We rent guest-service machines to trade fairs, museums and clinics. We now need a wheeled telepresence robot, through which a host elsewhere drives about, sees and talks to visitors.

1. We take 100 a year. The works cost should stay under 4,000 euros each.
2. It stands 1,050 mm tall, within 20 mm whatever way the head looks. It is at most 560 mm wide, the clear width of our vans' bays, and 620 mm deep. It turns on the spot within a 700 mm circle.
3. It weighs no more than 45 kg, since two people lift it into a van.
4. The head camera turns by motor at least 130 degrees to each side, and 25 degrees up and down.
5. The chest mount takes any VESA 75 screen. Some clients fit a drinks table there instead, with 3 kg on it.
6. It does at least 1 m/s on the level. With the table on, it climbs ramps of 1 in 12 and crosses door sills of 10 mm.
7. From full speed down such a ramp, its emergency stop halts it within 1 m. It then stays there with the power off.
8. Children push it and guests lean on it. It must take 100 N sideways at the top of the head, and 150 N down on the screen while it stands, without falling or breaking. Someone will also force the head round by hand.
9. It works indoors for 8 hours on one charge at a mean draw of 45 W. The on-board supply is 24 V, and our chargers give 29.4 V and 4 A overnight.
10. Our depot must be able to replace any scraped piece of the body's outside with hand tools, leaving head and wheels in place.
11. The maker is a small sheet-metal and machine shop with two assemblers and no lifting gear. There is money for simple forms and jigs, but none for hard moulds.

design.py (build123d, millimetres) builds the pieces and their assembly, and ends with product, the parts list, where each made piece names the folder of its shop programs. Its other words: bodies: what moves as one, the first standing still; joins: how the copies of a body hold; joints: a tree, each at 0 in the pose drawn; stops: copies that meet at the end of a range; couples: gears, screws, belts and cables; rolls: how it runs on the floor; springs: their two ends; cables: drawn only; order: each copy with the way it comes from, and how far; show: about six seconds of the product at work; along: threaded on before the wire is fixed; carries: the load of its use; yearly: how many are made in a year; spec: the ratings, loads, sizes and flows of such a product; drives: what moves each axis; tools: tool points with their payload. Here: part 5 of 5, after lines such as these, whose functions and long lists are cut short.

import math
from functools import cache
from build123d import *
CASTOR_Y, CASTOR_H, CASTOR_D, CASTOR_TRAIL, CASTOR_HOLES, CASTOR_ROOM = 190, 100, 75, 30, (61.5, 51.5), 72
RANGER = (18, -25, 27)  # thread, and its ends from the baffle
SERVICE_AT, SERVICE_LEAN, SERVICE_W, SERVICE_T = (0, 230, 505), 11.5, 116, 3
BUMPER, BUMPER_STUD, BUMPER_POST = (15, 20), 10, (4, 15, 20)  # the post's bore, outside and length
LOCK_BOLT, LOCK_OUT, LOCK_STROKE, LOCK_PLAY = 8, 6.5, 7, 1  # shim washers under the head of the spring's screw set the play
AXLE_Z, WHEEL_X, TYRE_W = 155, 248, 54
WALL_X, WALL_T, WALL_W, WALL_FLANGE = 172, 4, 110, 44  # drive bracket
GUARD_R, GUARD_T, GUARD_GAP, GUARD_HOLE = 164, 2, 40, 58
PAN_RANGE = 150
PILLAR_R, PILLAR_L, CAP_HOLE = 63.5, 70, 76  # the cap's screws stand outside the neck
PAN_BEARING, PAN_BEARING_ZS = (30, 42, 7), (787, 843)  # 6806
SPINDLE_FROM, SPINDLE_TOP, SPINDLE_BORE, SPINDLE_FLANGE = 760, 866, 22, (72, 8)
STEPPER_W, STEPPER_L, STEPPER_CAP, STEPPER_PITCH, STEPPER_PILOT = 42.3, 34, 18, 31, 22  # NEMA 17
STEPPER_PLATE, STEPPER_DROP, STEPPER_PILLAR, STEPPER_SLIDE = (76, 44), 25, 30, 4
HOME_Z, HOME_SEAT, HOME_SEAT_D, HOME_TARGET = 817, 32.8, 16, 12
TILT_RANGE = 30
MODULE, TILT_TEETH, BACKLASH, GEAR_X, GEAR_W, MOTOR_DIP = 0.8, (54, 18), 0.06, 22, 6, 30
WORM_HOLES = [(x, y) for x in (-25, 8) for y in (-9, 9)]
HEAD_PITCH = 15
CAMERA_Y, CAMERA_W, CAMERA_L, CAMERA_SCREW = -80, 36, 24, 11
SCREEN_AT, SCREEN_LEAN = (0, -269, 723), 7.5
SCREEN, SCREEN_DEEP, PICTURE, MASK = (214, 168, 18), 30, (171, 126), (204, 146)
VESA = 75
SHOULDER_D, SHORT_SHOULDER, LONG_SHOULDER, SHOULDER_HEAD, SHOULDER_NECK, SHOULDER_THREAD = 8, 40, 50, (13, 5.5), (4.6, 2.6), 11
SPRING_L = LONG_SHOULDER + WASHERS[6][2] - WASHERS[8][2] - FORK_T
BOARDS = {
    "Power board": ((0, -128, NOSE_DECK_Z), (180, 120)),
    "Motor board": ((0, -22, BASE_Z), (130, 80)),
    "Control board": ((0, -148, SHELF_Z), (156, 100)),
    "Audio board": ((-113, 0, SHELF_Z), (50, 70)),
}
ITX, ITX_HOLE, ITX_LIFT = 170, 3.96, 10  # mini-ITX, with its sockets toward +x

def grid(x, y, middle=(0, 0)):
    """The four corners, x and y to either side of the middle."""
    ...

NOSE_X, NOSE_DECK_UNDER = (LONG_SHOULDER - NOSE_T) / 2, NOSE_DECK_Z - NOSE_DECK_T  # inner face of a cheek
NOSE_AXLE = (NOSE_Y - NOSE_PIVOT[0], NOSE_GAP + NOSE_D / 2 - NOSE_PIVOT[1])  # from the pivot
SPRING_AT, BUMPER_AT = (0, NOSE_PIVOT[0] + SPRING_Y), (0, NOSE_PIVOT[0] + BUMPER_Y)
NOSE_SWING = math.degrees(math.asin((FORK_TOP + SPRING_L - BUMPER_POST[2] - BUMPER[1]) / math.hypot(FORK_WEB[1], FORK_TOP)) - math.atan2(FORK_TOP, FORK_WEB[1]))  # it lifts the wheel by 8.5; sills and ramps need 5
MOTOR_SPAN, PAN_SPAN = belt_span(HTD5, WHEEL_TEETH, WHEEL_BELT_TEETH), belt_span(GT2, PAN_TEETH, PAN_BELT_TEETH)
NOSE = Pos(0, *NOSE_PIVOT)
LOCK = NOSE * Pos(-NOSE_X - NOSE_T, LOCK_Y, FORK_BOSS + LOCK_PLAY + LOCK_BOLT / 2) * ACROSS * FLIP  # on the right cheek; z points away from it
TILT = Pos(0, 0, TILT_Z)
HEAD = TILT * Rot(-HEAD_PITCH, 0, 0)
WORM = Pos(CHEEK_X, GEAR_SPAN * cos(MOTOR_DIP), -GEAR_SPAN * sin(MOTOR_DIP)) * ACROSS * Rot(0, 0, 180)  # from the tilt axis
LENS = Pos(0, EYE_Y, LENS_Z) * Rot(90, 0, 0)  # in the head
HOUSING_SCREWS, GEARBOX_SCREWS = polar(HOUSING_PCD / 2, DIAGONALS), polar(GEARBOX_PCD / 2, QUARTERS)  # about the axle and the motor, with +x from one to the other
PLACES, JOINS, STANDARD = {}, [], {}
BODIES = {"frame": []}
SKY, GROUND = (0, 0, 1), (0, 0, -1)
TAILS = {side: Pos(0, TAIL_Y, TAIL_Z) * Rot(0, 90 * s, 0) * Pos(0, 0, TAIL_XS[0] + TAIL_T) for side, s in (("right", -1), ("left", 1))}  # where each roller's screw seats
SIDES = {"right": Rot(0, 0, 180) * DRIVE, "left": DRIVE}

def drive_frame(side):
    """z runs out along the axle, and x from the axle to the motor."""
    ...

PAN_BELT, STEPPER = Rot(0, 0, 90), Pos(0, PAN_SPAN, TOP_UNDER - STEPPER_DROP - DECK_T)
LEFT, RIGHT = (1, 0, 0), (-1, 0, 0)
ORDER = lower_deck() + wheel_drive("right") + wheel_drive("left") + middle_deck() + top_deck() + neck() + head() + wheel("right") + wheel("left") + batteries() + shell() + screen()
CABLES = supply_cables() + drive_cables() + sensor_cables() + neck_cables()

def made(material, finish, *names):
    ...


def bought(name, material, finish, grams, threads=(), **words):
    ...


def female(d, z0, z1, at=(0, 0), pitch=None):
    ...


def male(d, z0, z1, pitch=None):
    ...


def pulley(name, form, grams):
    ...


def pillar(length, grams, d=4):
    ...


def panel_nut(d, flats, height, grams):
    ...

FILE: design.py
WHITE, BLACK, POWDER = "#f4f4f2 gloss paint", "black plastic", "dark grey paint"
WHEEL_MOTOR = "planetary gear motor 56 mm, 24 V, 230 rpm, 1.6 N m, keyed shaft 12, with encoder and spring-applied brake of 0.2 N m at the rotor"
LOCK_SOLENOID = "locking solenoid 25 x 45, 24 V 4 W, 100 % duty, bolt 8 out by spring, stroke 7, 1200 N across the bolt"
WORM_MOTOR = "self-locking worm gear motor 46 x 32, 24 V, 30 rpm, 0.5 N m"
STEPPER_MOTOR = "stepper motor NEMA 17, 42 x 34, 0.26 N m, 1 A, with encoder of 400 lines and sockets"
CASTOR = "plate swivel castor 75 x 25, polyurethane tread, 100 high, 75 kg"
MONITOR = "touch monitor 8 inch, 12 V 6 W, HDMI and USB with angled plugs, VESA 75"
BOARD_PC = "mini-ITX computer 1.6 GHz, 12 V 15 W, with memory, disk and wireless card"
FAN = "fan 60 x 15, 12 V 1.6 W, 28 m3/h"
SPEAKER = "loudspeaker 52 mm square, 4 ohm, 5 W"
STOP_BUTTON = "emergency stop switch 22 mm, mushroom head 40, twist release, 2 NC, 10 A"
FUSE = "panel fuse holder 6.3 x 32 with slow fuse 15 A"
CHARGE_SOCKET = "charging socket GX16, 3 sleeve contacts, 7 A"
CONSOLE_BUTTON = "stainless push button M12 x 0.75 with nut, momentary, 24 V 2 A"
AERIAL = "stub aerial 2.4 GHz on an SMA bulkhead socket"
POTENTIOMETER = "hollow-shaft potentiometer 10k, 22 mm, bore 8 with flat"
THIN_BEARING, FLANGED_BEARING = "thin section bearing 30 x 42 x 7, radial, 2.9 kN", "flanged ball bearing F688ZZ 8 x 16 x 5"

PIECES = {
    **made("ABS", WHITE, "Lower front panel", "Lower rear panel", "Lower side panel", "Upper front panel", "Upper rear panel", "Upper side panel", "Front skirt", "Rear skirt", "Shoulder cap", "Head bottom", "Head top"),
    **made("PA12", WHITE, "Neck sleeve", "Neck ball", "Eye plate"),
    **made("ABS", "white plastic", "Cap strip", "Sill block", "Heel block", "Waist clip", "Top clip", "Left lower rib", "Right lower rib", "Left upper rib", "Right upper rib"),
    **made("ABS", BLACK, "Speaker box"),
    **made("foam", "black foam", "Duct seal"),
    **made("PETG", "white plastic", "Head frame", "Dome ring"),
    **made("PA12", BLACK, "Port grille", "Port ring", "Right duct", "Left duct", "Ring bezel", "Laser turret"),
    **made("acrylic", "#e0483c plastic", "Ring lens"),
    **made("aluminium 6061-T6", "black anodised aluminium", "Lens bezel"),
    **made("aluminium 6061-T6", "aluminium", "Bumper post", "Sonar bezel", "Axle housing", "Pan housing", "Pan spindle", "Pan spacer"),
    **made("aluminium A356", "#18181a paint", "Wheel disc"),
    **made("mild steel S235", POWDER, "Drive bracket", "Battery strap", "Right screen arm", "Left screen arm", "Screen plate"),
    **made("aluminium 5052-H32", POWDER, "Castor bridge", "Battery tray"),
    **made("mild steel S235", "zinc steel", "Nose arm", "Right tail bracket", "Left tail bracket"),
    **made("spring steel", "blackened steel", "Nose spring"),
    **made("aluminium 6061-T6", POWDER, "Base plate", "Post", "Strut", "End tab"),
    **made("aluminium 6061-T6", "aluminium", "Shelf", "Top plate", "Stepper plate", "Nose deck"),
    **made("aluminium 5052-H32", "aluminium", "Baffle", "Service plate", "Camera deck", "Right nose cheek", "Left nose cheek"),
    **made("structural steel S355", "zinc steel", "Motor cheek", "Sensor cheek", "Drive arm", "Idle arm"),
    **made("rubber", "black rubber", "Neck cord grip", "Screen cord grip", "Battery pad", "Battery buffer"),
    **made("mild steel S235", "blackened steel", "Hub washer"),
    **made("ABS", BLACK, "Belt guard"),
    **made("steel C45", "steel", "Axle", "Axle spacer", "Tilt shaft", "Tilt pinion", "Yoke stay"),
    **made("brass C360", "brass", "Tilt wheel"),
    **made("phenolic laminate", "brown plastic", "Clutch lining"),
    **made("acetal (POM)", BLACK, "Tail roller"),
    **made("FR4", "green plastic", *BOARDS),
    **STANDARD,
    **{f"Button screw {size}": {"bought": f"ISO7380 {size}", "finish": "zinc steel"} for size in ("M8x25", "M3x20")},  # in sight on the hubs and the head
    **{f"Flange screw M4x{length}": bought(f"flanged button screw ISO 7380-2, M4 x {length}, 10.9", "steel", "zinc steel", grams, [male(4, 0, -length)]) for length, grams in ((10, 1.6), (12, 1.8))},
    "Tilt shim": bought("shim ring 8 x 10 x 0.5, steel", "steel", "bright steel", 0.1),
    **{f"Shoulder screw 8x{length}": bought(f"shoulder screw 8 x {length}, M6, ISO 7379, 12.9", "alloy steel 12.9", "blackened steel", grams, [male(6, -SHOULDER_NECK[1], -SHOULDER_THREAD)]) for length, grams in ((SHORT_SHOULDER, 23), (LONG_SHOULDER, 27))},
    "Nose wheel": bought("solid wheel 75 x 32, hub 36, bore 8, plain bearing, rubber, 50 kg", "rubber", "grey rubber", 115),
    "Pivot bush": bought("flanged plain bush 8 x 10 x 5.5, flange 15, plastic", "filled pa6 with solid lubricant", "dark grey plastic", 0.37),
    "Bumper": bought("rubber bumper 15 x 20, one stud M4 x 10", "rubber", "black rubber", 6, [male(4, 0, -BUMPER_STUD)]),
    "Lock case": bought(LOCK_SOLENOID, "steel", "zinc steel", 135),
    "Lock bolt": bought(LOCK_SOLENOID, "steel", "ground steel", 13),
    "Motor key": bought("parallel key DIN6885 A 4 x 4 x 20, steel C45", "steel C45", "bright steel", 2.4),
    "Tyre": bought("puncture-proof polyurethane foam tyre 310 x 54", "polyurethane foam rubber", "black rubber", 900),
    "Key": bought("parallel key DIN6885 A 6 x 6 x 25, steel C45", "steel C45", "bright steel", 6.7),
    "Wheel bearing inner": {"bought": "BEARING 6004"},
    "Wheel bearing outer": {"bought": "BEARING 6004"},
    "Pan bearing inner": bought(THIN_BEARING, "bearing steel", "ground steel", 11),
    "Pan bearing outer": bought(THIN_BEARING, "bearing steel", "ground steel", 14),
    "Tilt bearing inner": bought(FLANGED_BEARING, "bearing steel", "ground steel", 1.5),
    "Tilt bearing outer": bought(FLANGED_BEARING, "bearing steel", "ground steel", 3),
    "Circlip 8": bought("shaft circlip DIN 471 8 x 0.8, groove 7.6 x 0.9", "spring steel", "blackened steel", 0.2, flexible=True),
    "Circlip 20": bought("shaft circlip DIN 471 20 x 1.2, groove 19 x 1.3", "spring steel", "blackened steel", 1.3, flexible=True),
    "Circlip 30": bought("shaft circlip DIN 471 30 x 1.5, groove 28.6 x 1.6", "spring steel", "blackened steel", 3.3, flexible=True),
    "Circlip 42": bought("bore circlip DIN 472 42 x 1.75, groove 44.5 x 1.85", "spring steel", "blackened steel", 5.4, flexible=True),
    "Snap ring": bought("bore snap ring SB 42 x 1.5, groove 43.2 x 1.6", "spring steel", "blackened steel", 3.3, flexible=True),
    "Disc spring": bought("disc spring DIN 2093 B, 16 x 8.2 x 0.6, 410 N", "spring steel 51CrV4", "blackened steel", 0.7, flexible=True),
    "Stop pin": bought("hardened dowel pin ISO 8734, 4 m6 x 12", "bearing steel", "ground steel", 1.2),
    "Stepper pillar": pillar(STEPPER_DROP, 9),
    "Guard pillar": pillar(GUARD_GAP, 14.4),
    "Cap pillar": pillar(PILLAR_L, 25),
    "Computer pillar": pillar(ITX_LIFT, 2.2, 3),
    "Panel nut M8": panel_nut(8, 13, 4, 3),
    "Panel nut M16": panel_nut(16, 19, 2.5, 2.4),
    "Panel nut M18": panel_nut(18, 24, 4, 8.7),
    "Grommet": bought("push-in rubber grommet, hole 20, bore 15, panel 3", "rubber", "black rubber", 2.2, flexible=True),
    "Screen grommet": bought("push-in rubber grommet, hole 35, bore 28, panel 3", "rubber", "black rubber", 4.5, flexible=True),
    "Wheel pulley": pulley("Wheel pulley", "HTD 5M", 385),
    "Motor pulley": pulley("Motor pulley", "HTD 5M", 42),
    "Pan pulley": pulley("Pan pulley", "GT2", 46),
    "Stepper pulley": pulley("Stepper pulley", "GT2", 6),
    "Wheel belt": bought("timing belt round-tooth 5 mm, 15 wide, endless, 365 long, 73 teeth", "rubber", "black rubber", 19, flexible=True),
    "Pan belt": bought("timing belt round-tooth 2 mm, 6 wide, endless, 240 long, 120 teeth", "rubber", "black rubber", 2, flexible=True),
    "Gearbox": bought(WHEEL_MOTOR, "steel", "steel", 650, [female(5, 0, -10, p) for p in GEARBOX_SCREWS]),
    "Wheel motor": bought(WHEEL_MOTOR, "steel", "black paint", 1080),
    "Gearbox shaft": bought(WHEEL_MOTOR, "steel", "ground steel", 35),
    "Stepper": bought(STEPPER_MOTOR, "laminated steel", "black paint", 246, [female(3, 0, -4.5, p) for p in grid(STEPPER_PITCH / 2, STEPPER_PITCH / 2)]),
    "Stepper shaft": bought(STEPPER_MOTOR, "stainless steel 303", "ground steel", 4),
    "Worm gearbox": bought(WORM_MOTOR, "zinc alloy", "zinc", 95, [female(3, 0, -5, p) for p in WORM_HOLES]),
    "Worm motor": bought(WORM_MOTOR, "nickel steel", "nickel", 52),
    "Worm shaft": bought(WORM_MOTOR, "steel", "steel", 8.6),
    "Potentiometer case": bought(POTENTIOMETER, "PA6", BLACK, 8),
    "Potentiometer rotor": bought(POTENTIOMETER, "PA6", "white plastic", 1),
    "Castor plate": bought(CASTOR, "zinc steel", "zinc steel", 153),
    "Castor fork": bought(CASTOR, "zinc steel", "zinc steel", 194),
    "Castor wheel": bought(CASTOR, "rubber", "grey rubber", 87),
    "Battery": bought("sealed lead-acid battery 12 V 20 Ah, 181 x 77 x 167", "ABS", BLACK, 6200),
    "Link fuse": bought("in-line blade fuse holder with mounting ear, with fuse 30 A", "PA6", BLACK, 22),
    "Computer": bought(BOARD_PC, "FR4", "green plastic", 330),
    "Computer sockets": bought(BOARD_PC, "tinned steel", "tin", 90),
    "Computer sink": bought(BOARD_PC, "aluminium", "black anodised aluminium", 120),
    "Fan frame": bought(FAN, "PBT-GF30", BLACK, 24),
    "Fan rotor": bought(FAN, "PBT-GF30", "dark grey plastic", 17),
    "Speaker frame": bought(SPEAKER, "zinc steel", "zinc steel", 104),
    "Speaker cone": bought(SPEAKER, "paper", "black paper", 1.4, flexible=True),
    "Stop body": bought(STOP_BUTTON, "PA6", "yellow plastic", 14, [male(22, -13, -0.5, 1.5)]),
    "Stop head": bought(STOP_BUTTON, "PA6", "red plastic", 14),
    "Stop nut": bought(STOP_BUTTON, "PA6", "grey plastic", 4, [female(22, 0, 6, pitch=1.5)]),
    "Stop contacts": bought(STOP_BUTTON, "PA6", "grey plastic", 28),
    "Main switch": bought("round rocker switch, hole 23, on-off, 16 A 250 V", "PA6", BLACK, 8.5),
    "Fuse holder": bought(FUSE, "PBT-GF30", BLACK, 14, [male(15, -14, 0, 1)]),
    "Fuse holder nut": bought(FUSE, "PA6", BLACK, 1, [female(15, 0, 4, pitch=1)]),
    "Charge socket": bought(CHARGE_SOCKET, "zinc alloy", "nickel", 12, [male(16, -SERVICE_T, 9.5, 1)]),
    "Charge socket nut": bought(CHARGE_SOCKET, "brass", "nickel", 1.4, [female(16, 0, 2, pitch=1)]),
    "Console button": bought(CONSOLE_BUTTON, "stainless steel 304", "steel", 5.8, [male(12, -12, 0, 0.75)]),
    "Console button nut": bought(CONSOLE_BUTTON, "brass", "nickel", 1.1, [female(12, 0, 3, pitch=0.75)]),
    "Aerial": bought(AERIAL, "TPU", BLACK, 9, [male(6.35, -9, 0, 0.706)]),
    "Aerial nut": bought(AERIAL, "brass", "brass", 0.5, [female(6.35, 0, 2, pitch=0.706)]),
    "Ranger": bought("ultrasonic range sensor M18 x 1, 24 V 30 mA, 0.1 to 2 m, 0 to 10 V out", "PBT-GF30", BLACK, 25, [male(*RANGER, 1)]),
    "Home switch": bought("inductive proximity switch M8 x 1, 24 V 10 mA, NPN, 2 mm on all metals", "stainless steel 303", "steel", 12, [male(8, 0, 30, 1)]),
    "Transducer": bought("ultrasonic transducer 40 kHz, 10 x 7, with a plug on its pins", "aluminium", "black paint", 0.7),
    "Microphone": bought("electret microphone 9.7 x 4.5, -44 dB", "aluminium", "black", 0.6),
    "Microphone sleeve": bought("rubber holder for a 9.7 mm microphone capsule", "rubber", "black rubber", 0.4),
    "Ring button": bought("push button 16 mm, momentary, high head, 3 A", "brass", "black paint", 14, [male(16, -18, 0, 1)]),
    "LED ring": bought("LED ring 40 mm, 12 red LEDs, 5 V 0.6 W", "FR4", "white plastic", 3),
    "Camera": bought("USB camera module 36 x 36, 5 V 1 W, with lens", "aluminium", "black paint", 60, [female(3, 0, 6, (s * CAMERA_SCREW, 0)) for s in (-1, 1)]),
    "Window": bought("glass window 16 x 1.5", "glass", "clear", 0.8),
    "Laser": bought("laser pointer module 4 x 8, 650 nm 1 mW, 5 V", "brass", "brass", 0.7),
    "Laser plug": bought("latching plug and socket, 2 poles, keyed, in a self-adhesive holder", "PA6", BLACK, 1),
    "Screen case": bought(MONITOR, "ABS", "#8c8c90 plastic", 620, [female(4, -SCREEN_DEEP, 8 - SCREEN_DEEP, p) for p in grid(VESA / 2, VESA / 2)]),
    "Screen frame": bought(MONITOR, "ABS", "#5a5856 plastic", 40),
    "Screen mask": bought(MONITOR, "ABS", BLACK, 20),
    "Screen glass": bought(MONITOR, "glass", "#4d7a66 paint", 120),
}
PIECES["Pan housing"]["threads"] = [{**female(8, 0, 0, pitch=1), "from": [-HOME_SEAT, 0, HOME_Z], "to": [-PAN_BEARING[1] / 2, 0, HOME_Z]}]


def hinge(name, on, moves, at, axis, **words):
    return {"name": name, "type": "hinge", "on": on, "moves": moves, "at": list(at), "axis": list(axis), **words}


product = {
    "name": "100 telepresence robot",
    "yearly": 100,
    "pieces": PIECES,
    "bodies": BODIES,
    # "glue" is solvent cement between ABS pieces, retaining compound on the pan bearings and acrylic adhesive elsewhere
    # Set screws, hub screws and the screws of drives, castor and yoke go in with thread locker, which is no join here
    "joins": JOINS,
    "joints": [
        *[hinge(f"{side} wheel", "frame", f"{side} wheel", (frame * Pos(0, 0, WHEEL_X)).position, LEFT) for side, frame in SIDES.items()],
        *[hinge(f"{side} motor", "frame", f"{side} motor", (drive_frame(side) * Pos(MOTOR_SPAN, 0, WALL_X)).position, LEFT) for side in SIDES],
        hinge("castor swivel", "frame", "castor fork", (0, CASTOR_Y, CASTOR_H), SKY),
        hinge("castor wheel", "castor fork", "castor wheel", (0, CASTOR_Y + CASTOR_TRAIL, CASTOR_D / 2), LEFT),
        {"name": "nose lock", "type": "slide", "on": "frame", "moves": "nose lock", "at": list(LOCK.position), "axis": list(RIGHT), "range": [0, LOCK_STROKE]},
        hinge("nose arm", "frame", "nose arm", NOSE.position, LEFT, range=[0, NOSE_SWING], after={"nose lock": LOCK_STROKE}),
        hinge("nose wheel", "nose arm", "nose wheel", (NOSE * Pos(0, *NOSE_AXLE)).position, LEFT),
        *[hinge(f"{side} roller", "frame", f"{side} roller", (seat * Pos(0, 0, SHORT_SHOULDER / 2)).position, LEFT) for side, seat in TAILS.items()],
        hinge("pan", "frame", "neck", (0, 0, SPINDLE_TOP), SKY, range=[-PAN_RANGE, PAN_RANGE]),
        hinge("pan motor", "frame", "pan motor", STEPPER.position, SKY),
        hinge("tilt", "neck", "head", TILT.position, LEFT, range=[HEAD_PITCH - TILT_RANGE, HEAD_PITCH + TILT_RANGE]),
        hinge("tilt motor", "neck", "tilt motor", (TILT * WORM).position, LEFT),
    ],
    "stops": [{"joint": "nose arm", "at": 0, "between": ["Nose arm-1", "Washer M8-1"]}, {"joint": "nose arm", "at": NOSE_SWING, "between": ["Nose arm-1", "Bumper-1"]}],
    "springs": [{"copy": "Nose spring-1", "from": ["nose arm", [*SPRING_AT, NOSE_DECK_UNDER - SPRING_L]], "to": ["frame", [*SPRING_AT, NOSE_DECK_UNDER]]}],

    "couples": [
        *[{"follows": f"{side} motor", "drive": f"{side} wheel", "between": [f"Motor pulley-{k}", f"Wheel pulley-{k}"], "belt": f"Wheel belt-{k}"} for k, side in enumerate(SIDES, 1)],
        {"follows": "pan motor", "drive": "pan", "between": ["Stepper pulley-1", "Pan pulley-1"], "belt": "Pan belt-1"},
        {"follows": "tilt motor", "drive": "tilt", "ratio": -TILT_TEETH[0] / TILT_TEETH[1], "between": ["Tilt pinion-1", "Tilt wheel-1"]},
    ],
    "drives": [
        *[{"joint": f"{side} wheel", "by": [f"Gearbox-{k}", f"Gearbox shaft-{k}"], "rated": 4.6, "peak": 14, "speed": 460, "brake": True} for k, side in enumerate(SIDES, 1)],
        {"joint": "nose lock", "by": ["Lock case-1", "Lock bolt-1"], "rated": 2, "peak": 8, "speed": 150},
        {"joint": "pan", "by": ["Stepper-1", "Stepper shaft-1"], "rated": 0.5, "peak": 1, "speed": 90},
        {"joint": "tilt", "by": ["Worm gearbox-1", "Worm shaft-1"], "rated": 1.4, "peak": 1.8, "speed": 60},
    ],
    "rolls": {"along": [0, -1, 0], "wheels": [["right wheel", "Tyre-1"], ["left wheel", "Tyre-2"], ["castor wheel", "Castor wheel-1"]]},
    "tools": [{"on": "Screen plate-1", "at": list(SCREEN_AT), "payload_kg": 3}, {"on": "Camera-1", "at": list((HEAD * LENS).position), "payload_kg": 0}],
    "carries": [{"on": ["Screen plate-1"], "newtons": 30}],
    # Rails. 24 V: two 12 V blocks in series, with a 30 A fuse in their link, through the 15 A fuse and the main switch to the power board.
    #   The charger (29.4 V, 4 A) reaches the switch's battery side through a 5 A fuse on that board (cables "charge"), so it charges with the robot switched off.
    #   24 V system, 3.7 A: behind a 5 A fuse and a cut-off that opens at 21.5 V and closes at 24 V. It feeds all that follows, and the relays' coils. The cut-off's comparator has a 0.25 A fuse of its own.
    #   24 V drive, 17 A peak: through two 30 A relays in series; the second closes once 22 ohms have charged the rail. It feeds the motor board (cable "drive") and the control board's two drivers ("control").
    #   12 V, 3 A: step-down on the power board, for computer (1.3 A), screen (0.5 A) and fan (0.13 A), each on a cable of its own.
    #   5 V, 3 A: step-down on the power board, for the audio board ("audio"). The camera and the screen's touch panel draw on the computer's USB.
    #   24 V logic, 1 A: to the control board in "control", for ranger and home switch. It makes its own 9 V for the sonars, and 5 V, 1 A for encoders, potentiometer, LED ring and laser.
    # Stop button (cable "stop"): one contact drops the first relay and a holding relay, the other the second relay and the brakes' feed. The charger's plug and the controller can drop them too.
    #   Only the reset button starts them again. The controller reads the stop loop and the drive rail, and so sees a stop or a welded contact.
    # Wheel motors (2.7 A, 8 A peak): motor board, two half bridges each, cables "right motor" and "left motor". Their encoders: control board, "right encoder" and "left encoder".
    #   The controller ramps their speed at 0.7 m/s2, which keeps the castor down on the level, and limits their braking to 75 N, which the nose wheel's spring carries with the payload on.
    # Brakes (0.25 A each): power board, "right brake" and "left brake", opened by the controller, or by the release button for pushing; either way has a 1.5 A fuse.
    #   Closed, they hold 108 N at the tyres: 1.87 times what the loaded robot needs on a slope of 1 in 8.
    # Nose lock (0.17 A): power board, "lock", in parallel with the brakes. Whenever they close, its spring shoots the bolt over the nose arm, and the nose wheel stands rigid.
    # Pan stepper (1 A): A4988 on the control board, "pan motor"; its encoder: "pan encoder"; home switch: "home". Tilt motor (0.3 A): DRV8871, "tilt motor"; its potentiometer: "tilt angle". The worm holds the head.
    # Ranger, sonars, ring button, LED ring and laser: control board, on the plugs of their names. Loudspeakers and microphones: audio board. Screen: "supply".
    "cables": CABLES,
    "order": ORDER,
    "show": [
        {"move": {"nose lock": LOCK_STROKE}, "seconds": 0.1},
        {"move": {"roll": 500, "tilt": HEAD_PITCH}, "seconds": 1.5},
        {"move": {"pan": -90}, "seconds": 1},
        {"move": {"pan": 90, "tilt": HEAD_PITCH + TILT_RANGE}, "seconds": 2},
        {"move": {"pan": 0, "tilt": HEAD_PITCH - TILT_RANGE}, "seconds": 1},
        {"light": True, "move": {"roll": 0, "tilt": 0}, "seconds": 1.5},
        {"move": {"nose lock": 0}, "seconds": 0.1},
    ],
    "spec": {
        "size": [None, None, 1050], "grams": 45000, "run_hours": 8, "mates": [["Screen plate-1", "VESA 75"]],
        "volts": 24, "watts": 45,
        "loads": [{"on": "Head top-1", "newtons": 100, "way": list(LEFT)}, {"on": "Screen case-1", "newtons": 150, "way": list(GROUND)}],  # a child's push, and a hand that leans on the screen
    },
}
